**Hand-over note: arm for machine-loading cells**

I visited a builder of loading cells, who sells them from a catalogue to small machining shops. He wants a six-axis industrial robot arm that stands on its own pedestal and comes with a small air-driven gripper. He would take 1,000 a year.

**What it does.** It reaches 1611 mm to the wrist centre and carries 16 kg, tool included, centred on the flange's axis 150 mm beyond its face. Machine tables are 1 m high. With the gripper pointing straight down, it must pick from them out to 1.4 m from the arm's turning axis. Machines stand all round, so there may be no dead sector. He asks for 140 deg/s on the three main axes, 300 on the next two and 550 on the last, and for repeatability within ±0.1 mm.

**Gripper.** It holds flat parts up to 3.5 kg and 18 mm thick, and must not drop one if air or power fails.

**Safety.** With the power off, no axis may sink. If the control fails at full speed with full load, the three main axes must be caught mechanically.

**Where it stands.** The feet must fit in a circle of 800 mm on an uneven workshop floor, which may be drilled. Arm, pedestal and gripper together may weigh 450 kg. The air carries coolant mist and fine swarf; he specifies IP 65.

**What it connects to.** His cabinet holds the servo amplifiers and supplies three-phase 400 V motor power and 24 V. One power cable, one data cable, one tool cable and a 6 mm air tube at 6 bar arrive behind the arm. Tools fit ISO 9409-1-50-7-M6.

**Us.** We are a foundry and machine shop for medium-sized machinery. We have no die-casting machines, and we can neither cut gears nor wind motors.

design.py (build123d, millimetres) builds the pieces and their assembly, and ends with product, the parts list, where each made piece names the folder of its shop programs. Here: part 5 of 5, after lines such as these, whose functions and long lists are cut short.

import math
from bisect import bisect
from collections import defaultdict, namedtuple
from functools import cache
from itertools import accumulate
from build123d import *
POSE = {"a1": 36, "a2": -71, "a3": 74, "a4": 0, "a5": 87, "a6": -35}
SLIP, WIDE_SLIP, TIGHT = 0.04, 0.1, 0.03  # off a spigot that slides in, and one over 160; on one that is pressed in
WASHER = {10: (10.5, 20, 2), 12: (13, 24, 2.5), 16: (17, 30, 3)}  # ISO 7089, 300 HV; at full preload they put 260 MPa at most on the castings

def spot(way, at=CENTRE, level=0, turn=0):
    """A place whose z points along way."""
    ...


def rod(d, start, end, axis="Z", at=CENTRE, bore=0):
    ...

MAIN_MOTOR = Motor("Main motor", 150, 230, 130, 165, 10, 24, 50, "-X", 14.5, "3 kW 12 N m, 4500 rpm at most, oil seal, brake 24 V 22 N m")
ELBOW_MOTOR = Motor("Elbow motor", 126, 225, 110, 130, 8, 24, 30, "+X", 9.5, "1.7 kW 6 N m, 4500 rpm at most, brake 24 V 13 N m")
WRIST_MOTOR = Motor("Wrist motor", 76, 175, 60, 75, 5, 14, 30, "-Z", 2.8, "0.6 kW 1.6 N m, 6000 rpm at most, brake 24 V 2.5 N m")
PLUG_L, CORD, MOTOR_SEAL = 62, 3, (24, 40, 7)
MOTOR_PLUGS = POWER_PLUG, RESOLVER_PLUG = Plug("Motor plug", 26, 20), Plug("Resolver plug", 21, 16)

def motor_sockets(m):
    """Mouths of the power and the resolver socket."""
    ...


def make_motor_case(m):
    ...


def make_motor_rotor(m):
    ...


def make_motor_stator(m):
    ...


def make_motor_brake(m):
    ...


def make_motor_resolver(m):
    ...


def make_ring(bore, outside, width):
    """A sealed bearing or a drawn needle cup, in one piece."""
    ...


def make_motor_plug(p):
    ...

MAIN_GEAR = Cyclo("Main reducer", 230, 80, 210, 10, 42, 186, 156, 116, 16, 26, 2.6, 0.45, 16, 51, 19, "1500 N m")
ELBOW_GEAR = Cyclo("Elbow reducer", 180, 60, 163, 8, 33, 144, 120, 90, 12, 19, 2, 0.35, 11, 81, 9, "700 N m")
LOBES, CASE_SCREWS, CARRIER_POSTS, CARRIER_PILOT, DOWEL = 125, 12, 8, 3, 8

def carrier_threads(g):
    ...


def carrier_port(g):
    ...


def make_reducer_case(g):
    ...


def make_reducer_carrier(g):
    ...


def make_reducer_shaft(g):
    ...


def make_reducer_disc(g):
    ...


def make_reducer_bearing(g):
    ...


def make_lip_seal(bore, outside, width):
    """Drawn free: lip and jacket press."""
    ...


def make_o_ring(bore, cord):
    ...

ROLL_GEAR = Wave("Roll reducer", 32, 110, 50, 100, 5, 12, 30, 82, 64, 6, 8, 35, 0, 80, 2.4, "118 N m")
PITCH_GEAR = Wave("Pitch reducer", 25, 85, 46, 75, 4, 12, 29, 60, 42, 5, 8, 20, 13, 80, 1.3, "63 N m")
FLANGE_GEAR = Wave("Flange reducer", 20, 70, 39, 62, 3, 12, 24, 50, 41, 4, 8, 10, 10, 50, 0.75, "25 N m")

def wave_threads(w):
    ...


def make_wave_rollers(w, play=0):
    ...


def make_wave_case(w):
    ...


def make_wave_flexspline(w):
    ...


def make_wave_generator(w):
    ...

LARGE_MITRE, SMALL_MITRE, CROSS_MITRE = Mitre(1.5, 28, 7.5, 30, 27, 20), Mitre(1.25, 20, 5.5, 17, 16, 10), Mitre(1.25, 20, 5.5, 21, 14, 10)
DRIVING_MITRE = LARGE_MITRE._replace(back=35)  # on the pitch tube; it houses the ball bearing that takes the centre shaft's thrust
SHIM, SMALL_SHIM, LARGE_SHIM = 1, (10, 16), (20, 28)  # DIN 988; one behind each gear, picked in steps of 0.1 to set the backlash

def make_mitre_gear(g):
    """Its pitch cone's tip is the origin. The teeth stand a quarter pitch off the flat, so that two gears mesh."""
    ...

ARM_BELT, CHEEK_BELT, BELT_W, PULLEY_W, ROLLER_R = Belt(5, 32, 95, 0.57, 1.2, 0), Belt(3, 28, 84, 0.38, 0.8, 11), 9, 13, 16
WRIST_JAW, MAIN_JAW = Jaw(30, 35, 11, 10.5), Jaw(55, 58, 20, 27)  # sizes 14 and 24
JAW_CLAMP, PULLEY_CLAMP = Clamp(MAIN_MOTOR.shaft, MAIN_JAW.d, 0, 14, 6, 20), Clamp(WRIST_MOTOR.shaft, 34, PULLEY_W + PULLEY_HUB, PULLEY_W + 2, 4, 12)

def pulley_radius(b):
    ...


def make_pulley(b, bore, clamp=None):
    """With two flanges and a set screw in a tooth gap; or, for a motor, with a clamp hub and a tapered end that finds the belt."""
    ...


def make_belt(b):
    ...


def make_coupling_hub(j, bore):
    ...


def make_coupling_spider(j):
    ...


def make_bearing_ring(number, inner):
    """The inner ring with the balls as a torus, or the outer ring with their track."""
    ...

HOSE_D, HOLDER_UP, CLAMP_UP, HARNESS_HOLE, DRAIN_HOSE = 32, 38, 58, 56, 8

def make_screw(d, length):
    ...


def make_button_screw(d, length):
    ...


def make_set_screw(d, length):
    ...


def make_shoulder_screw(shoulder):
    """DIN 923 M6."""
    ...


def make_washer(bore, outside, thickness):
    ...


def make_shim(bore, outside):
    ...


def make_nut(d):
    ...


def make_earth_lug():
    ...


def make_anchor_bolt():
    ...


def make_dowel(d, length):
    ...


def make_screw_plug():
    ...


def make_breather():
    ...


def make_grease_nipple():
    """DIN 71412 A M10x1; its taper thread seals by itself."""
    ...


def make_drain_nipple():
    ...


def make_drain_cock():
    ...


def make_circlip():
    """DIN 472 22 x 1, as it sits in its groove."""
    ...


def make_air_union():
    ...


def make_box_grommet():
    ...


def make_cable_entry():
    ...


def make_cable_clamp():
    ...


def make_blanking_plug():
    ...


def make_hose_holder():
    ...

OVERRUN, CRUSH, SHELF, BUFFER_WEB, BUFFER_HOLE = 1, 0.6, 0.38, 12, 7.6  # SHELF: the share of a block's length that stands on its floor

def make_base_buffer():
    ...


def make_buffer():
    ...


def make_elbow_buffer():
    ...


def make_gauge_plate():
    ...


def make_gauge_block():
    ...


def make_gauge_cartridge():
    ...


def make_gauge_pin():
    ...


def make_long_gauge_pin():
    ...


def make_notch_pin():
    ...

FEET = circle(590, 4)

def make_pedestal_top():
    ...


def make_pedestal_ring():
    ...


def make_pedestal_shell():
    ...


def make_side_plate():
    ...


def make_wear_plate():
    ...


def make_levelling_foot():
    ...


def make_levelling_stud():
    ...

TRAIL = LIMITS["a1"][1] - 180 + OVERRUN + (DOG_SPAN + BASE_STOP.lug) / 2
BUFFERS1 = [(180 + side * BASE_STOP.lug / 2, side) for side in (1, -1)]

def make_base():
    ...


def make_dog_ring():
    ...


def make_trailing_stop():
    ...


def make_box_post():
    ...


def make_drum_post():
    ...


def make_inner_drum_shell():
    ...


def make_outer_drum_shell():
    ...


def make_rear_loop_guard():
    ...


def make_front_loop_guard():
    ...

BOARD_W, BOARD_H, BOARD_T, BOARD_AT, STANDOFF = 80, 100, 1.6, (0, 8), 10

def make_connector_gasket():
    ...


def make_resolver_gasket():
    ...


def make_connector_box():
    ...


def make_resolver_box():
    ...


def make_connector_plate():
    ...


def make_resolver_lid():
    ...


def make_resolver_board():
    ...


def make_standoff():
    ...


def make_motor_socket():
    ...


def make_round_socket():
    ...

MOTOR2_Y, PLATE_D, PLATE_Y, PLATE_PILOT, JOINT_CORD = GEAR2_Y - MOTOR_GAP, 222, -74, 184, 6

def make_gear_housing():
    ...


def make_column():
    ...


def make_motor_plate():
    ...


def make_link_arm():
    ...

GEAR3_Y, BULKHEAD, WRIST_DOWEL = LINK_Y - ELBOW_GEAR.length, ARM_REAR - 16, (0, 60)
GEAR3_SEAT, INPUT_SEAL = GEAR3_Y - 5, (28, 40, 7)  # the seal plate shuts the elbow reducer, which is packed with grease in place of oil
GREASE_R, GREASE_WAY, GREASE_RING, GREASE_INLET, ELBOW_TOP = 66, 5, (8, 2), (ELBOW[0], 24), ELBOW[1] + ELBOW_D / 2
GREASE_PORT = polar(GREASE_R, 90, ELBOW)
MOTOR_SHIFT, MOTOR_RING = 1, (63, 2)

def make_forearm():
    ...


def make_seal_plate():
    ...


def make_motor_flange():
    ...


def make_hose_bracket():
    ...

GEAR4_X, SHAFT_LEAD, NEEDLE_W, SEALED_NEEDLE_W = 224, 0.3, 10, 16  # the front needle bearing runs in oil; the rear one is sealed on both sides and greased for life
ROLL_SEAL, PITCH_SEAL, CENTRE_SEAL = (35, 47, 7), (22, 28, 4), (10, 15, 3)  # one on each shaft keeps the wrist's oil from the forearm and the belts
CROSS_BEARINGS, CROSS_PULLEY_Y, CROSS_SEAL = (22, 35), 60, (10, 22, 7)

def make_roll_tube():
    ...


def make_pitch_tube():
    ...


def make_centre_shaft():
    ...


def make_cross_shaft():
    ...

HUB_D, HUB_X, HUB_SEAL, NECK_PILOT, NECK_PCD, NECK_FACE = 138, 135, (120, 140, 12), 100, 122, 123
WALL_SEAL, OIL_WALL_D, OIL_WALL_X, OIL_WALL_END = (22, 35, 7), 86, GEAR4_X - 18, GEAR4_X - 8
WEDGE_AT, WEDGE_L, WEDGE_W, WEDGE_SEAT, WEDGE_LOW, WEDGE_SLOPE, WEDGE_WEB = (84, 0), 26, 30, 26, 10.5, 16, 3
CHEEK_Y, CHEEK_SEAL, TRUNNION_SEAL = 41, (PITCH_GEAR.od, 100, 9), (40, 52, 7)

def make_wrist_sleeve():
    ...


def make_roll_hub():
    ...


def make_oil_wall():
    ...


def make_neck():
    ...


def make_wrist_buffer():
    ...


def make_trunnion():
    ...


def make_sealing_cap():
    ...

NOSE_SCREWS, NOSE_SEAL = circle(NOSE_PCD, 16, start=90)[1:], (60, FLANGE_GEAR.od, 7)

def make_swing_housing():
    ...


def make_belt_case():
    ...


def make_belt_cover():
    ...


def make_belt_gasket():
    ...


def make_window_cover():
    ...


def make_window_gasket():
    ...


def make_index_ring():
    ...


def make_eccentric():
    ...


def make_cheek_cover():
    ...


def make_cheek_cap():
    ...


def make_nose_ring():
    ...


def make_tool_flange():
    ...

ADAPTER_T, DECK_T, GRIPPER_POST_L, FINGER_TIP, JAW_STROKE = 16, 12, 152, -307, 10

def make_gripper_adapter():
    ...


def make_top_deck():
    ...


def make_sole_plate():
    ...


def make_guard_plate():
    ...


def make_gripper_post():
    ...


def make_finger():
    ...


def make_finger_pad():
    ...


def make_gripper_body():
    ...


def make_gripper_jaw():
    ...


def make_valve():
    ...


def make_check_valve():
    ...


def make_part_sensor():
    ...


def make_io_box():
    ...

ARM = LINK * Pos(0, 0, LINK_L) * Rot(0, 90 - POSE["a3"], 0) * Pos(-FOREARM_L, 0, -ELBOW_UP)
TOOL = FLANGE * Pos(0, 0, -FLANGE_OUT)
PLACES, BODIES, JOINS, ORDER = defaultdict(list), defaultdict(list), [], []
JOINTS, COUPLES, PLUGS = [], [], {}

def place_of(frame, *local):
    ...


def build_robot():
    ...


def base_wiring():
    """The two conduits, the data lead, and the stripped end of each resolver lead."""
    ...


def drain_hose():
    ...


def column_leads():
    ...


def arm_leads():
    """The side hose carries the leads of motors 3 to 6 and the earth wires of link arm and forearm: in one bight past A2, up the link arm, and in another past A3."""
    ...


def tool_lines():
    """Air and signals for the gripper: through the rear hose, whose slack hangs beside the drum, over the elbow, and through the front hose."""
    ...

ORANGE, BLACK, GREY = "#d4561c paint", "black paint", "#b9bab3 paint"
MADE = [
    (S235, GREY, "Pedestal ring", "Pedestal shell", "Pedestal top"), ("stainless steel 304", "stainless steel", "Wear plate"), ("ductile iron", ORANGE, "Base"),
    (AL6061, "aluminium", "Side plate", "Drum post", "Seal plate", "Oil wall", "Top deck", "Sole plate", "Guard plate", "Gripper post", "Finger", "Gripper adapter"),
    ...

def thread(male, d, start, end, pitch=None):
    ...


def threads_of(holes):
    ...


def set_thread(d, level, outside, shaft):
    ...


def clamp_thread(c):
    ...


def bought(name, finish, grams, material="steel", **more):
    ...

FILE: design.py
def piece_list():
    pieces = {name: {"folder": name.lower().replace(" ", "_"), "material": material, "finish": finish} for material, finish, *names in MADE for name in names}
    for name in PLACES:
        kind, _, size = name.rpartition(" ")
        standard = {"Screw": "ISO4762", "Button screw": "ISO7380", "Earth screw": "ISO4762", "Set screw": "ISO4026", "Anchor bolt": "ISO4017", "Dowel": "ISO2338",
                    "Washer": "ISO7089", "Nut": "ISO4032"}.get(kind)
        if standard and size != "plug":
            pieces[name] = {"bought": f"{standard} {size}", "finish": "blackened steel" if kind == "Screw" else "bright steel"}
    for m in (MAIN_MOTOR, ELBOW_MOTOR, WRIST_MOTOR):
        name = f"AC servo motor {m.size}, 400 V {m.rating}, resolver, thermal protector"
        for part, finish, material, share in (("case", BLACK, "aluminium", 270), ("stator", "copper", "copper", 370), ("rotor", "bright steel", "steel", 210),
                                              ("brake", "zinc steel", "steel", 110), ("resolver", "brass", "steel", 20), ("bearing", "ground steel", "steel", 10)):
            pieces[f"{m.name} {part}"] = bought(name, finish, share * m.kg, material)
        pieces[f"{m.name} case"]["threads"] = [thread(True, p.thread, place_of(mouth), place_of(mouth, 0, 0, 10), 1) for mouth, p in zip(motor_sockets(m), MOTOR_PLUGS)]
        if m is MAIN_MOTOR:
            pieces["Main motor seal"] = bought(name, "black rubber", 7, "rubber FKM")
    for g, m in ((MAIN_GEAR, MAIN_MOTOR), (ELBOW_GEAR, ELBOW_MOTOR)):
        name = f"cycloidal reducer {g.od}, {LOBES} to 1, {g.rating}, with main bearings"
        for part, finish, share in (("case", ORANGE, 330), ("carrier", "grey steel", 330), ("eccentric shaft", "bright steel", 60), ("disc", "blackened steel", 90),
                                    ("bearing", "ground steel", 48), ("seal", "black rubber", 4)):
            pieces[f"{g.name} {part}"] = bought(name, finish, share * g.kg, "rubber FKM" if part == "seal" else "alloy steel")
        pieces[f"{g.name} carrier"]["threads"] = threads_of(carrier_threads(g)) + threads_of(carrier_port(g))
        pieces[f"{g.name} O-ring"] = {"bought": f"ORING {g.bore + 3}x{CORD}"}
        pieces[f"{m.name} O-ring"] = {"bought": f"ORING {m.spigot + 4}x{CORD}"}
    for w in (ROLL_GEAR, PITCH_GEAR, FLANGE_GEAR):
        name = f"strain wave reducer unit {w.frame}, {w.ratio} to 1, {w.rating}, with crossed roller bearing"
        for part, finish, share in (("circular spline", "grey steel", 645), ("rollers", "ground steel", 7), ("flexspline", "bright steel", 203), ("wave generator", "brass", 145)):
            pieces[f"{w.name} {part}"] = bought(name, finish, share * w.kg, "alloy steel")
        pieces[f"{w.name} flexspline"]["threads"] = threads_of(wave_threads(w))
    for number, kind, grams in (("6700", "-2RS", 2), ("6900", "-2RS C3", 10), ("6002", "-2RS", 30), ("6004", " C3, open", 68), ("61807", "-2RS C3", 30),
                                ("K12008", ", thin section, 120 x 136 x 8", 140)):
        for ring in ("inner", "outer"):
            pieces[f"Bearing {number} {ring} ring"] = bought(f"deep groove ball bearing {number}{kind}", "ground steel", grams / 2, "bearing steel")
    for name, size, grams in (("Input", INPUT_SEAL, 6), ("Hub", HUB_SEAL, 60), ("Roll tube", ROLL_SEAL, 8), ("Pitch tube", PITCH_SEAL, 2), ("Centre shaft", CENTRE_SEAL, 0.6),
                              ("Cross shaft", CROSS_SEAL, 3), ("Cheek", CHEEK_SEAL, 30), ("Trunnion", TRUNNION_SEAL, 9), ("Nose", NOSE_SEAL, 12), ("Oil room", WALL_SEAL, 6)):
        pieces[f"{name} seal"] = bought("rotary shaft seal {} x {} x {}, FKM".format(*size), "black rubber", grams, "rubber FKM")
    for name, shoulder in (("Long", BUFFER_WEB), ("Short", WEDGE_WEB)):
        pieces[f"{name} shoulder screw"] = bought(f"shoulder screw DIN 923 M6, shoulder {shoulder} long", "zinc steel", 5 + 0.4 * shoulder, threads=[thread(True, 6, (0, 0, 0), (0, 0, -9))])
    main_coupling = "backlash-free jaw coupling 55 x 58, 60 N m, oil-proof, clamp hubs, bores 24 with keyways"
    coupling = "backlash-free jaw coupling 30 x 35, 7.5 N m, bores 10 and 14 with flats"
    arm_r, cheek_r = pulley_radius(ARM_BELT), pulley_radius(CHEEK_BELT)
    return pieces | {
        "Motor plate O-ring": {"bought": f"ORING {PLATE_PILOT}x{CORD}"},
        "Wrist motor O-ring": {"bought": "ORING {}x{}".format(*MOTOR_RING)},
        "Grease port O-ring": {"bought": "ORING {}x{}".format(*GREASE_RING)},
        "Joint ring": {"bought": f"ORING {PLATE_D - 1}x{JOINT_CORD}"},
        "Levelling foot": bought("levelling foot M20 x 180, base 120, 2000 kg", "black plastic", 350, "PA6-GF30"),
        "Levelling stud": bought("levelling foot M20 x 180, base 120, 2000 kg", "zinc steel", 560, threads=[thread(True, 20, (0, 0, 62), (0, 0, 225))]),
        "Motor plug": bought("round motor plug, 630 V 28 A, keyed", "chrome", 90, "zinc", threads=[thread(False, POWER_PLUG.thread, (0, 0, 0), (0, 0, 10.5), 1)]),
        "Resolver plug": bought("round signal plug, 9 poles, 60 V 3 A, screened, keyed", "chrome", 55, "zinc", threads=[thread(False, RESOLVER_PLUG.thread, (0, 0, 0), (0, 0, 10.5), 1)]),
        "Motor socket": bought("heavy-duty bulkhead connector 24 B, 36 poles, 690 V 40 A", "grey paint", 380, "aluminium"),
        "Round socket": bought("flanged round socket M23, 17 poles, 60 V 7 A", "chrome", 45, "zinc"),
        "Standoff": bought("hexagon standoff M3 x 10, male and female", "brass", 2, "brass",
                           threads=[thread(True, 3, (0, 0, 0), (0, 0, -5)), thread(False, 3, (0, 0, STANDOFF), (0, 0, STANDOFF - 7))]),
        "Screw plug": bought("screw plug DIN908 M10x1", "zinc steel", 8, threads=[thread(True, 10, (0, 0, 0), (0, 0, -8), 1)]),
        "Gauge spring": bought("compression spring 0.6 x 6 x 22, fitted 15", "bright steel", 0.4, "spring steel"),
        "Breather": bought("gearbox breather plug M10x1, opens at 0.1 bar", "brass", 10, "brass", threads=[thread(True, 10, (0, 0, 0), (0, 0, -8), 1)]),
        "Grease nipple": bought("grease nipple DIN 71412 A M10x1", "zinc steel", 6, threads=[thread(True, 10, (0, 0, 0), (0, 0, -5.5), 1)]),
        "Drain nipple": bought("push-in fitting M10x1 for 8 mm tube", "chrome", 14, "brass", threads=[thread(True, 10, (0, 0, 0), (0, 0, -8), 1)]),
        "Drain cock": bought("capped oil drain union M14x1 for 8 mm tube", "brass", 40, "brass", threads=[thread(True, 14, (0, 0, 0), (0, 0, -16), 1)]),
        "Hose band": bought("hose band 32 x 9", "stainless steel", 8, "stainless steel"),
        "Hose holder": bought("conduit clamp 32 with stud M8", "black plastic", 55, "PA6-GF30", threads=[thread(True, 8, (0, 0, 0), (0, 0, -10))]),
        "Cable clamp": bought("split clamp with stud M8 for corrugated conduits 42 and 32", "black plastic", 85, "PA6-GF30", threads=[thread(True, 8, (0, 0, 0), (0, 0, -10))]),
        "Cable entry": bought("slit multi-hole cable grommet for a hole of 56, IP 65, seals and grips each of 15 leads in a hole of its own", "black rubber", 24, "rubber EPDM"),
        "Air union": bought("push-in bulkhead union M14x1 for 6 mm tube, 10 bar", "chrome", 30, "brass", threads=[thread(True, 14, (0, 0, 0), (0, 0, -20), 1)]),
        "Circlip": bought("bore circlip DIN 472 22 x 1, groove 23 x 1.1", "blackened steel", 1, "spring steel", flexible=True),
        "Box grommet": bought("slit multi-hole cable grommet for a hole of 30, IP 65, seals and grips each of 7 leads in a hole of its own", "black rubber", 8, "rubber EPDM"),
        "Blanking plug": bought("blanking plug for a hole of 12", "black rubber", 9, "rubber EPDM"),
        "Earth lug": bought("toothed ring cable lug M5, 4 mm2", "tin", 2, "copper"),
        "Sealing cap": bought("end cap 47 x 7, rubber-covered steel", "black rubber", 15),
        "Needle bearing 20": bought("needle bearing HK2016-2RS, 20 x 26 x 16, sealed both sides, greased for life", "ground steel", 18, "bearing steel"),
        "Needle bearing 22": bought("needle bearing HK2210, 22 x 28 x 10", "ground steel", 13, "bearing steel"),
        "Cross mitre gear": bought("mitre bevel gear, module 1.25, 20 teeth, long hub, case-hardened and lapped", "blackened steel", 17, "hardened steel"),
        "Large mitre gear": bought("mitre bevel gear, module 1.5, 28 teeth, case-hardened and lapped", "blackened steel", 55, "hardened steel"),
        "Driving mitre gear": bought("mitre bevel gear, module 1.5, 28 teeth, long hub, counterbored, case-hardened and lapped", "blackened steel", 60, "hardened steel"),
        "Small shim": bought("shim ring DIN 988 10 x 16 x 1", "bright steel", 1),
        "Large shim": bought("shim ring DIN 988 20 x 28 x 1", "bright steel", 2.4),
        "Small mitre gear": bought("mitre bevel gear, module 1.25, 20 teeth, case-hardened and lapped", "blackened steel", 16, "hardened steel"),
        "Roll pulley": bought("timing pulley HTD 5M, 32 teeth, flanged, bore 35 with flat", "zinc steel", 95, threads=set_thread(4, PULLEY_W / 2, arm_r, 35)),
        "Pitch pulley": bought("timing pulley HTD 5M, 32 teeth, flanged, bore 20 with flat", "zinc steel", 160, threads=set_thread(4, PULLEY_W / 2, arm_r, 20)),
        "Motor pulley": bought("timing pulley HTD 5M, 32 teeth, clamp hub, bore 14 with flat", "zinc steel", 220, threads=clamp_thread(PULLEY_CLAMP)),
        "Cheek pulley": bought("timing pulley HTD 3M, 28 teeth, flanged, bore 10 with flat", "zinc steel", 45, threads=set_thread(4, PULLEY_W / 2, cheek_r, 10)),
        "Arm belt": bought("timing belt HTD 350-5M, 9 wide, endless", "black rubber", 12, "rubber", flexible=True),
        "Cheek belt": bought("timing belt HTD 255-3M, 9 wide, endless", "black rubber", 5, "rubber", flexible=True),
        "Shaft coupling hub": bought(coupling, "aluminium", 22, "aluminium", threads=set_thread(4, WRIST_JAW.hub / 2, WRIST_JAW.d / 2, 10)),
        "Motor coupling hub": bought(coupling, "aluminium", 20, "aluminium", threads=set_thread(4, WRIST_JAW.hub / 2, WRIST_JAW.d / 2, 14)),
        "Coupling spider": bought(coupling, "dark red plastic", 4, "TPU"),
        "Main coupling hub": bought(main_coupling, "aluminium", 120, "aluminium", threads=clamp_thread(JAW_CLAMP)),
        "Main coupling spider": bought(main_coupling, "dark red plastic", 20, "TPU"),
        "Gripper body": bought("pneumatic parallel gripper actuator, 6 bar, 250 N, stroke 10 mm a jaw", "dark grey paint", 1200, "aluminium"),
        "Gripper jaw": bought("pneumatic parallel gripper actuator, 6 bar, 250 N, stroke 10 mm a jaw", "bright steel", 110),
        "Valve": bought("5/2 double solenoid valve 24 V 1 W, flat, with side ports, stays as set without power", "black plastic", 140, "aluminium"),
        "Check valve": bought("plug-in non-return valve for 6 mm tube, 10 bar", "chrome", 5, "brass"),
        "Part sensor": bought("photoelectric proximity sensor, 24 V 30 mA", "black plastic", 35, "PBT-GF30"),
        "Sensor box": bought("sensor distribution box, 4 x M8, 24 V", "grey plastic", 90, "PA6-GF30")}


def drive(joint, m, k, rated, peak, speed, **more):
    return {"joint": joint, "by": [f"{m.name} stator-{k}", f"{m.name} rotor-{k}"], "rated": rated, "peak": peak, "speed": speed, "brake": True, **more}


def copies(name, shape):
    return [place * shape for place in PLACES[name]]


if __name__ == "__main__":
    build_robot()
    assembly = Compound(children=[
        *copies("Pedestal ring", make_pedestal_ring()),  # Pedestal ring
        *copies("Pedestal shell", make_pedestal_shell()),  # Pedestal shell
        *copies("Pedestal top", make_pedestal_top()),  # Pedestal top
        *copies("Levelling foot", make_levelling_foot()),  # Levelling foot
        *copies("Levelling stud", make_levelling_stud()),  # Levelling stud
        *copies("Side plate", make_side_plate()),  # Side plate
        *copies("Wear plate", make_wear_plate()),  # Wear plate
        *copies("Base", make_base()),  # Base
        *copies("Cable clamp", make_cable_clamp()),  # Cable clamp
        *copies("Drain cock", make_drain_cock()),  # Drain cock
        *copies("Drain nipple", make_drain_nipple()),  # Drain nipple
        *copies("Box post", make_box_post()),  # Box post
        *copies("Trailing stop", make_trailing_stop()),  # Trailing stop
        *copies("Base buffer", make_base_buffer()),  # Base buffer
        *copies("Rear loop guard", make_rear_loop_guard()),  # Rear loop guard
        *copies("Front loop guard", make_front_loop_guard()),  # Front loop guard
        *copies("Dog ring", make_dog_ring()),  # Dog ring
        *copies("Main reducer case", make_reducer_case(MAIN_GEAR)),  # Main reducer case
        *copies("Main reducer carrier", make_reducer_carrier(MAIN_GEAR)),  # Main reducer carrier
        *copies("Main reducer eccentric shaft", make_reducer_shaft(MAIN_GEAR)),  # Main reducer eccentric shaft
        *copies("Main reducer seal", make_lip_seal(MAIN_GEAR.hub, MAIN_GEAR.bore, 6)),  # Main reducer seal
        *copies("Main reducer bearing", make_reducer_bearing(MAIN_GEAR)),  # Main reducer bearing
        *copies("Main reducer disc", make_reducer_disc(MAIN_GEAR)),  # Main reducer disc
        *copies("Main reducer O-ring", make_o_ring(MAIN_GEAR.bore + 3, CORD)),  # Main reducer O-ring
        *copies("Gear housing", make_gear_housing()),  # Gear housing
        *copies("Screw plug", make_screw_plug()),  # Screw plug
        *copies("Breather", make_breather()),  # Breather
        *copies("Column", make_column()),  # Column
        *copies("Main motor case", make_motor_case(MAIN_MOTOR)),  # Main motor case
        *copies("Main motor stator", make_motor_stator(MAIN_MOTOR)),  # Main motor stator
        *copies("Main motor brake", make_motor_brake(MAIN_MOTOR)),  # Main motor brake
        *copies("Main motor resolver", make_motor_resolver(MAIN_MOTOR)),  # Main motor resolver
        *copies("Main motor bearing", make_ring(MAIN_MOTOR.shaft, 2 * MAIN_MOTOR.shaft, 14)),  # Main motor bearing
        *copies("Main motor rotor", make_motor_rotor(MAIN_MOTOR)),  # Main motor rotor
        *copies("Main motor seal", make_lip_seal(*MOTOR_SEAL)),  # Main motor seal
        *copies("Motor plug", make_motor_plug(POWER_PLUG)),  # Motor plug
        *copies("Resolver plug", make_motor_plug(RESOLVER_PLUG)),  # Resolver plug
        *copies("Main coupling hub", make_coupling_hub(MAIN_JAW, MAIN_MOTOR.shaft)),  # Main coupling hub
        *copies("Main coupling spider", make_coupling_spider(MAIN_JAW)),  # Main coupling spider
        *copies("Main motor O-ring", make_o_ring(MAIN_MOTOR.spigot + 4, CORD)),  # Main motor O-ring
        *copies("Blanking plug", make_blanking_plug()),  # Blanking plug
        *copies("Cable entry", make_cable_entry()),  # Cable entry
        *copies("Gauge plate", make_gauge_plate()),  # Gauge plate
        *copies("Gauge cartridge", make_gauge_cartridge()),  # Gauge cartridge
        *copies("Gauge spring", rod(6, 0, 15, bore=4.8)),  # Gauge spring
        *copies("Gauge pin", make_gauge_pin()),  # Gauge pin
        *copies("Long gauge pin", make_long_gauge_pin()),  # Long gauge pin
        *copies("Earth lug", make_earth_lug()),  # Earth lug
        *copies("Drum post", make_drum_post()),  # Drum post
        *copies("Motor plate O-ring", make_o_ring(PLATE_PILOT, CORD)),  # Motor plate O-ring
        *copies("Motor plate", make_motor_plate()),  # Motor plate
        *copies("Joint ring", make_o_ring(PLATE_D - 1, JOINT_CORD)),  # Joint ring
        *copies("Buffer", make_buffer()),  # Buffer
        *copies("Gauge block", make_gauge_block()),  # Gauge block
        *copies("Link arm", make_link_arm()),  # Link arm
        *copies("Notch pin", make_notch_pin()),  # Notch pin
        *copies("Forearm", make_forearm()),  # Forearm
        *copies("Elbow buffer", make_elbow_buffer()),  # Elbow buffer
        *copies("Grease nipple", make_grease_nipple()),  # Grease nipple
        *copies("Grease port O-ring", make_o_ring(*GREASE_RING)),  # Grease port O-ring
        *copies("Seal plate", make_seal_plate()),  # Seal plate
        *copies("Input seal", make_lip_seal(*INPUT_SEAL)),  # Input seal
        *copies("Elbow reducer O-ring", make_o_ring(ELBOW_GEAR.bore + 3, CORD)),  # Elbow reducer O-ring
        *copies("Elbow reducer case", make_reducer_case(ELBOW_GEAR)),  # Elbow reducer case
        *copies("Elbow reducer carrier", make_reducer_carrier(ELBOW_GEAR)),  # Elbow reducer carrier
        *copies("Elbow reducer eccentric shaft", make_reducer_shaft(ELBOW_GEAR)),  # Elbow reducer eccentric shaft
        *copies("Elbow reducer seal", make_lip_seal(ELBOW_GEAR.hub, ELBOW_GEAR.bore, 6)),  # Elbow reducer seal
        *copies("Elbow reducer bearing", make_reducer_bearing(ELBOW_GEAR)),  # Elbow reducer bearing
        *copies("Elbow reducer disc", make_reducer_disc(ELBOW_GEAR)),  # Elbow reducer disc
        *copies("Elbow motor case", make_motor_case(ELBOW_MOTOR)),  # Elbow motor case
        *copies("Elbow motor stator", make_motor_stator(ELBOW_MOTOR)),  # Elbow motor stator
        *copies("Elbow motor brake", make_motor_brake(ELBOW_MOTOR)),  # Elbow motor brake
        *copies("Elbow motor resolver", make_motor_resolver(ELBOW_MOTOR)),  # Elbow motor resolver
        *copies("Elbow motor bearing", make_ring(ELBOW_MOTOR.shaft, 2 * ELBOW_MOTOR.shaft, 14)),  # Elbow motor bearing
        *copies("Elbow motor rotor", make_motor_rotor(ELBOW_MOTOR)),  # Elbow motor rotor
        *copies("Elbow motor O-ring", make_o_ring(ELBOW_MOTOR.spigot + 4, CORD)),  # Elbow motor O-ring
        *copies("Neck", make_neck()),  # Neck
        *copies("Wrist buffer", make_wrist_buffer()),  # Wrist buffer
        *copies("Bearing 6004 inner ring", make_bearing_ring("6004", True)),  # Bearing 6004 inner ring
        *copies("Bearing 6004 outer ring", make_bearing_ring("6004", False)),  # Bearing 6004 outer ring
        *copies("Pitch tube", make_pitch_tube()),  # Pitch tube
        *copies("Centre shaft", make_centre_shaft()),  # Centre shaft
        *copies("Bearing 6700 inner ring", make_bearing_ring("6700", True)),  # Bearing 6700 inner ring
        *copies("Bearing 6700 outer ring", make_bearing_ring("6700", False)),  # Bearing 6700 outer ring
        *copies("Centre shaft seal", make_lip_seal(*CENTRE_SEAL)),  # Centre shaft seal
        *copies("Large shim", make_shim(*LARGE_SHIM)),  # Large shim
        *copies("Small shim", make_shim(*SMALL_SHIM)),  # Small shim
        *copies("Driving mitre gear", make_mitre_gear(DRIVING_MITRE)),  # Driving mitre gear
        *copies("Large mitre gear", make_mitre_gear(LARGE_MITRE)),  # Large mitre gear
        *copies("Small mitre gear", make_mitre_gear(SMALL_MITRE)),  # Small mitre gear
        *copies("Sealing cap", make_sealing_cap()),  # Sealing cap
        *copies("Trunnion", make_trunnion()),  # Trunnion
        *copies("Cross shaft", make_cross_shaft()),  # Cross shaft
        *copies("Bearing 6900 inner ring", make_bearing_ring("6900", True)),  # Bearing 6900 inner ring
        *copies("Bearing 6900 outer ring", make_bearing_ring("6900", False)),  # Bearing 6900 outer ring
        *copies("Cross mitre gear", make_mitre_gear(CROSS_MITRE)),  # Cross mitre gear
        *copies("Circlip", make_circlip()),  # Circlip
        *copies("Cross shaft seal", make_lip_seal(*CROSS_SEAL)),  # Cross shaft seal
        *copies("Pitch reducer circular spline", make_wave_case(PITCH_GEAR)),  # Pitch reducer circular spline
        *copies("Pitch reducer rollers", make_wave_rollers(PITCH_GEAR)),  # Pitch reducer rollers
        *copies("Pitch reducer flexspline", make_wave_flexspline(PITCH_GEAR)),  # Pitch reducer flexspline
        *copies("Pitch reducer wave generator", make_wave_generator(PITCH_GEAR)),  # Pitch reducer wave generator
        *copies("Roll hub", make_roll_hub()),  # Roll hub
        *copies("Oil wall", make_oil_wall()),  # Oil wall
        *copies("Oil room seal", make_lip_seal(*WALL_SEAL)),  # Oil room seal
        *copies("Roll reducer circular spline", make_wave_case(ROLL_GEAR)),  # Roll reducer circular spline
        *copies("Roll reducer rollers", make_wave_rollers(ROLL_GEAR)),  # Roll reducer rollers
        *copies("Roll reducer flexspline", make_wave_flexspline(ROLL_GEAR)),  # Roll reducer flexspline
        *copies("Roll reducer wave generator", make_wave_generator(ROLL_GEAR)),  # Roll reducer wave generator
        *copies("Wrist sleeve", make_wrist_sleeve()),  # Wrist sleeve
        *copies("Hub seal", make_lip_seal(*HUB_SEAL)),  # Hub seal
        *copies("Bearing K12008 inner ring", make_bearing_ring("K12008", True)),  # Bearing K12008 inner ring
        *copies("Bearing K12008 outer ring", make_bearing_ring("K12008", False)),  # Bearing K12008 outer ring
        *copies("Roll tube seal", make_lip_seal(*ROLL_SEAL)),  # Roll tube seal
        *copies("Pitch tube seal", make_lip_seal(*PITCH_SEAL)),  # Pitch tube seal
        *copies("Roll tube", make_roll_tube()),  # Roll tube
        *copies("Needle bearing 22", make_ring(22, 28 + TIGHT, NEEDLE_W)),  # Needle bearing 22
        *copies("Needle bearing 20", make_ring(20, 26 + TIGHT, SEALED_NEEDLE_W)),  # Needle bearing 20
        *copies("Swing housing", make_swing_housing()),  # Swing housing
        *copies("Cheek seal", make_lip_seal(*CHEEK_SEAL)),  # Cheek seal
        *copies("Index ring", make_index_ring()),  # Index ring
        *copies("Flange reducer circular spline", make_wave_case(FLANGE_GEAR)),  # Flange reducer circular spline
        *copies("Flange reducer rollers", make_wave_rollers(FLANGE_GEAR)),  # Flange reducer rollers
        *copies("Flange reducer flexspline", make_wave_flexspline(FLANGE_GEAR)),  # Flange reducer flexspline
        *copies("Flange reducer wave generator", make_wave_generator(FLANGE_GEAR)),  # Flange reducer wave generator
        *copies("Nose ring", make_nose_ring()),  # Nose ring
        *copies("Nose seal", make_lip_seal(*NOSE_SEAL)),  # Nose seal
        *copies("Tool flange", make_tool_flange()),  # Tool flange
        *copies("Cheek cover", make_cheek_cover()),  # Cheek cover
        *copies("Cheek cap", make_cheek_cap()),  # Cheek cap
        *copies("Belt case", make_belt_case()),  # Belt case
        *copies("Trunnion seal", make_lip_seal(*TRUNNION_SEAL)),  # Trunnion seal
        *copies("Bearing 61807 inner ring", make_bearing_ring("61807", True)),  # Bearing 61807 inner ring
        *copies("Bearing 61807 outer ring", make_bearing_ring("61807", False)),  # Bearing 61807 outer ring
        *copies("Cheek pulley", make_pulley(CHEEK_BELT, 10)),  # Cheek pulley
        *copies("Cheek belt", make_belt(CHEEK_BELT)),  # Cheek belt
        *copies("Eccentric", make_eccentric()),  # Eccentric
        *copies("Bearing 6002 inner ring", make_bearing_ring("6002", True)),  # Bearing 6002 inner ring
        *copies("Bearing 6002 outer ring", make_bearing_ring("6002", False)),  # Bearing 6002 outer ring
        *copies("Belt gasket", make_belt_gasket()),  # Belt gasket
        *copies("Belt cover", make_belt_cover()),  # Belt cover
        *copies("Roll pulley", make_pulley(ARM_BELT, 35)),  # Roll pulley
        *copies("Arm belt", make_belt(ARM_BELT)),  # Arm belt
        *copies("Pitch pulley", make_pulley(ARM_BELT, 20)),  # Pitch pulley
        *copies("Shaft coupling hub", make_coupling_hub(WRIST_JAW, 10)),  # Shaft coupling hub
        *copies("Coupling spider", make_coupling_spider(WRIST_JAW)),  # Coupling spider
        *copies("Motor flange", make_motor_flange()),  # Motor flange
        *copies("Wrist motor case", make_motor_case(WRIST_MOTOR)),  # Wrist motor case
        *copies("Wrist motor stator", make_motor_stator(WRIST_MOTOR)),  # Wrist motor stator
        *copies("Wrist motor brake", make_motor_brake(WRIST_MOTOR)),  # Wrist motor brake
        *copies("Wrist motor resolver", make_motor_resolver(WRIST_MOTOR)),  # Wrist motor resolver
        *copies("Wrist motor bearing", make_ring(WRIST_MOTOR.shaft, 2 * WRIST_MOTOR.shaft, 14)),  # Wrist motor bearing
        *copies("Wrist motor rotor", make_motor_rotor(WRIST_MOTOR)),  # Wrist motor rotor
        *copies("Motor pulley", make_pulley(ARM_BELT, WRIST_MOTOR.shaft, PULLEY_CLAMP)),  # Motor pulley
        *copies("Wrist motor O-ring", make_o_ring(*MOTOR_RING)),  # Wrist motor O-ring
        *copies("Motor coupling hub", make_coupling_hub(WRIST_JAW, WRIST_MOTOR.shaft)),  # Motor coupling hub
        *copies("Window gasket", make_window_gasket()),  # Window gasket
        *copies("Window cover", make_window_cover()),  # Window cover
        *copies("Inner drum shell", make_inner_drum_shell()),  # Inner drum shell
        *copies("Outer drum shell", make_outer_drum_shell()),  # Outer drum shell
        *copies("Connector box", make_connector_box()),  # Connector box
        *copies("Resolver box", make_resolver_box()),  # Resolver box
        *copies("Box grommet", make_box_grommet()),  # Box grommet
        *copies("Standoff", make_standoff()),  # Standoff
        *copies("Resolver board", make_resolver_board()),  # Resolver board
        *copies("Resolver gasket", make_resolver_gasket()),  # Resolver gasket
        *copies("Resolver lid", make_resolver_lid()),  # Resolver lid
        *copies("Connector gasket", make_connector_gasket()),  # Connector gasket
        *copies("Connector plate", make_connector_plate()),  # Connector plate
        *copies("Motor socket", make_motor_socket()),  # Motor socket
        *copies("Round socket", make_round_socket()),  # Round socket
        *copies("Air union", make_air_union()),  # Air union
        *copies("Hose bracket", make_hose_bracket()),  # Hose bracket
        *copies("Hose holder", make_hose_holder()),  # Hose holder
        *copies("Hose band", rod(HOSE_D + 2, -4.5, 4.5, bore=HOSE_D)),  # Hose band
        *copies("Gripper adapter", make_gripper_adapter()),  # Gripper adapter
        *copies("Top deck", make_top_deck()),  # Top deck
        *copies("Gripper post", make_gripper_post()),  # Gripper post
        *copies("Valve", make_valve()),  # Valve
        *copies("Check valve", make_check_valve()),  # Check valve
        *copies("Part sensor", make_part_sensor()),  # Part sensor
        *copies("Sensor box", make_io_box()),  # Sensor box
        *copies("Gripper body", make_gripper_body()),  # Gripper body
        *copies("Gripper jaw", make_gripper_jaw()),  # Gripper jaw
        *copies("Sole plate", make_sole_plate()),  # Sole plate
        *copies("Guard plate", make_guard_plate()),  # Guard plate
        *copies("Finger", make_finger()),  # Finger
        *copies("Finger pad", make_finger_pad()),  # Finger pad
        *copies("Anchor bolt M20x45", make_anchor_bolt()),  # Anchor bolt M20x45
        *copies("Button screw M5x12", make_button_screw(5, 12)),  # Button screw M5x12
        *copies("Button screw M5x20", make_button_screw(5, 20)),  # Button screw M5x20
        *copies("Button screw M6x16", make_button_screw(6, 16)),  # Button screw M6x16
        *copies("Button screw M8x16", make_button_screw(8, 16)),  # Button screw M8x16
        *copies("Dowel 6x16", make_dowel(6, 16)),  # Dowel 6x16
        *copies("Dowel 8x20", make_dowel(8, 20)),  # Dowel 8x20
        *copies("Dowel 12x40", make_dowel(12, 40)),  # Dowel 12x40
        *copies("Earth screw M5x8", make_screw(5, 8)),  # Earth screw M5x8
        *copies("Earth screw M5x10", make_screw(5, 10)),  # Earth screw M5x10
        *copies("Long shoulder screw", make_shoulder_screw(BUFFER_WEB)),  # Long shoulder screw
        *copies("Short shoulder screw", make_shoulder_screw(WEDGE_WEB)),  # Short shoulder screw
        *copies("Nut M5", make_nut(5)),  # Nut M5
        *copies("Nut M20", make_nut(20)),  # Nut M20
        *copies("Screw M3x6", make_screw(3, 6)),  # Screw M3x6
        *copies("Screw M3x8", make_screw(3, 8)),  # Screw M3x8
        *copies("Screw M3x16", make_screw(3, 16)),  # Screw M3x16
        *copies("Screw M3x30", make_screw(3, 30)),  # Screw M3x30
        *copies("Screw M4x10", make_screw(4, 10)),  # Screw M4x10
        *copies("Screw M4x12", make_screw(4, 12)),  # Screw M4x12
        *copies("Screw M4x16", make_screw(4, 16)),  # Screw M4x16
        *copies("Screw M4x20", make_screw(4, 20)),  # Screw M4x20
        *copies("Screw M4x30", make_screw(4, 30)),  # Screw M4x30
        *copies("Screw M4x35", make_screw(4, 35)),  # Screw M4x35
        *copies("Screw M5x12", make_screw(5, 12)),  # Screw M5x12
        *copies("Screw M5x16", make_screw(5, 16)),  # Screw M5x16
        *copies("Screw M5x20", make_screw(5, 20)),  # Screw M5x20
        *copies("Screw M5x30", make_screw(5, 30)),  # Screw M5x30
        *copies("Screw M5x40", make_screw(5, 40)),  # Screw M5x40
        *copies("Screw M6x20", make_screw(6, 20)),  # Screw M6x20
        *copies("Screw M6x30", make_screw(6, 30)),  # Screw M6x30
        *copies("Screw M6x100", make_screw(6, 100)),  # Screw M6x100
        *copies("Screw M8x25", make_screw(8, 25)),  # Screw M8x25
        *copies("Screw M8x40", make_screw(8, 40)),  # Screw M8x40
        *copies("Screw M8x50", make_screw(8, 50)),  # Screw M8x50
        *copies("Screw M10x25", make_screw(10, 25)),  # Screw M10x25
        *copies("Screw M10x30", make_screw(10, 30)),  # Screw M10x30
        *copies("Screw M10x35", make_screw(10, 35)),  # Screw M10x35
        *copies("Screw M10x40", make_screw(10, 40)),  # Screw M10x40
        *copies("Screw M10x60", make_screw(10, 60)),  # Screw M10x60
        *copies("Screw M10x110", make_screw(10, 110)),  # Screw M10x110
        *copies("Screw M12x40", make_screw(12, 40)),  # Screw M12x40
        *copies("Screw M16x50", make_screw(16, 50)),  # Screw M16x50
        *copies("Set screw M4x6", make_set_screw(4, 6)),  # Set screw M4x6
        *copies("Washer M10", make_washer(*WASHER[10])),  # Washer M10
        *copies("Washer M12", make_washer(*WASHER[12])),  # Washer M12
        *copies("Washer M16", make_washer(*WASHER[16])),  # Washer M16
    ])

    product = {
        "name": "Six-axis industrial robot, 16 kg at 1611 mm, on a pedestal",
        "yearly": 1000,
        "pieces": piece_list(),
        "bodies": dict(BODIES),
        "joins": JOINS,
        "joints": JOINTS,  # the bare robot's ranges; the gripper's hose allows all of A5's, and A4 and A6 about half a turn together
        "couples": COUPLES,
        "followers": [{"joint": "trailing stop", "between": ["Trailing stop-1", "Dog ring-1"], "pushed": True}],
        "stops": [{"joint": "trailing stop", "at": -side * TRAIL, "between": [f"Base buffer-{k}", "Base-1"]} for k, (back, side) in enumerate(BUFFERS1, 1)],
        "drives": [drive("a1", MAIN_MOTOR, 1, 1250, 3100, 156), drive("a2", MAIN_MOTOR, 2, 1250, 3100, 156), drive("a3", ELBOW_MOTOR, 1, 620, 1500, 156),
                   drive("a4", WRIST_MOTOR, 1, 95, 280, 330), drive("a5", WRIST_MOTOR, 2, 63, 137, 330, **{"with": "a4"}),
                   drive("a6", WRIST_MOTOR, 3, 25, 56, 615, **{"with": "a4"}),  # and with a5 too
                   # One piston moves both jaws; each is listed with half its force
                   *[{"joint": jaw, "by": ["Gripper body-1", f"Gripper jaw-{k}"], "rated": 125, "peak": 125, "speed": 100} for k, jaw in ((1, "far jaw"), (2, "near jaw"))]],
        "tools": [{"on": "Tool flange-1", "at": place_of(TOOL, 0, 0, -150), "payload_kg": 16}],

        # The cabinet holds the fuses, the servo amplifiers, the brake outputs and the two-channel stop circuit, which cuts all drives and drops the brakes.
        # Motor socket: 3 x 400 V from each amplifier (peak 20 A for A1 and A2, 11 A for A3, 4 A for A4 to A6), and 24 V 4 A for the six brakes;
        #   through the drum's loop to the first plug of motors 1 and 2, and on through the side hose to that of motors 3 to 6.
        #   Its earth goes to screws of their own on connector box, base, both drum shells, pedestal, column, link arm and forearm, and with each lead to the motor's case.
        # Data socket: 24 V 0.3 A and the link for the resolver board, which makes its own 5 V 0.6 A, gives each resolver an exciter and a tracking converter
        #   and reads the thermal protectors; in screened leads, by the same ways, to the smaller plug of each motor.
        # Tool socket, 24 V 1 A, and air union, 6 bar: through the loop, the rear and the front hose to the sensor box, the jaw and part sensors and the valve.
        #   A non-return valve keeps the grip if the air fails.
        "cables": base_wiring() + column_leads() + arm_leads() + tool_lines() + drain_hose(),
        "order": ORDER,
        "show": [{"move": {"a1": -55, "a2": 22, "a3": 14, "a5": -36, "a6": 60, "far jaw": JAW_STROKE, "near jaw": JAW_STROKE}, "seconds": 1.3},
                 {"move": {"far jaw": 0, "near jaw": 0}, "seconds": 0.3},
                 {"move": {"a1": 10, "a2": -25, "a3": -10, "a4": 90, "a5": -50, "a6": -90}, "seconds": 1.4},
                 {"move": {"a1": 75, "a2": 26, "a3": -6, "a4": 0, "a5": -20, "a6": -70}, "seconds": 1.4},
                 {"move": {"far jaw": JAW_STROKE, "near jaw": JAW_STROKE}, "seconds": 0.3},
                 {"move": {**dict.fromkeys(POSE, 0), "far jaw": 0, "near jaw": 0}, "seconds": 1.4}],
        "stands": False,
        "mounted": ["Pedestal ring-1", *[f"Levelling foot-{k + 1}" for k in range(len(FEET))]],  # four M16 floor anchors, which belong to the site, draw the ring down on its feet
        # IP 65 holds for gears, motors and boxes; the drum and the column's well, which hold sheathed cables, are open
        "spec": {"grams": 235000 + 120000 + 4000, "volts": 400, "ip": 65, "mates": [["Tool flange-1", "PCD 50"]],
                 "flows": [{"of": "grease", "bar": 0.3, "bore": 1.5, "in": place_of(ARM, *GREASE_INLET, ELBOW_TOP + 8), "out": place_of(ARM * spot("+Y", GREASE_PORT, GEAR3_Y - 1))}]},
    }
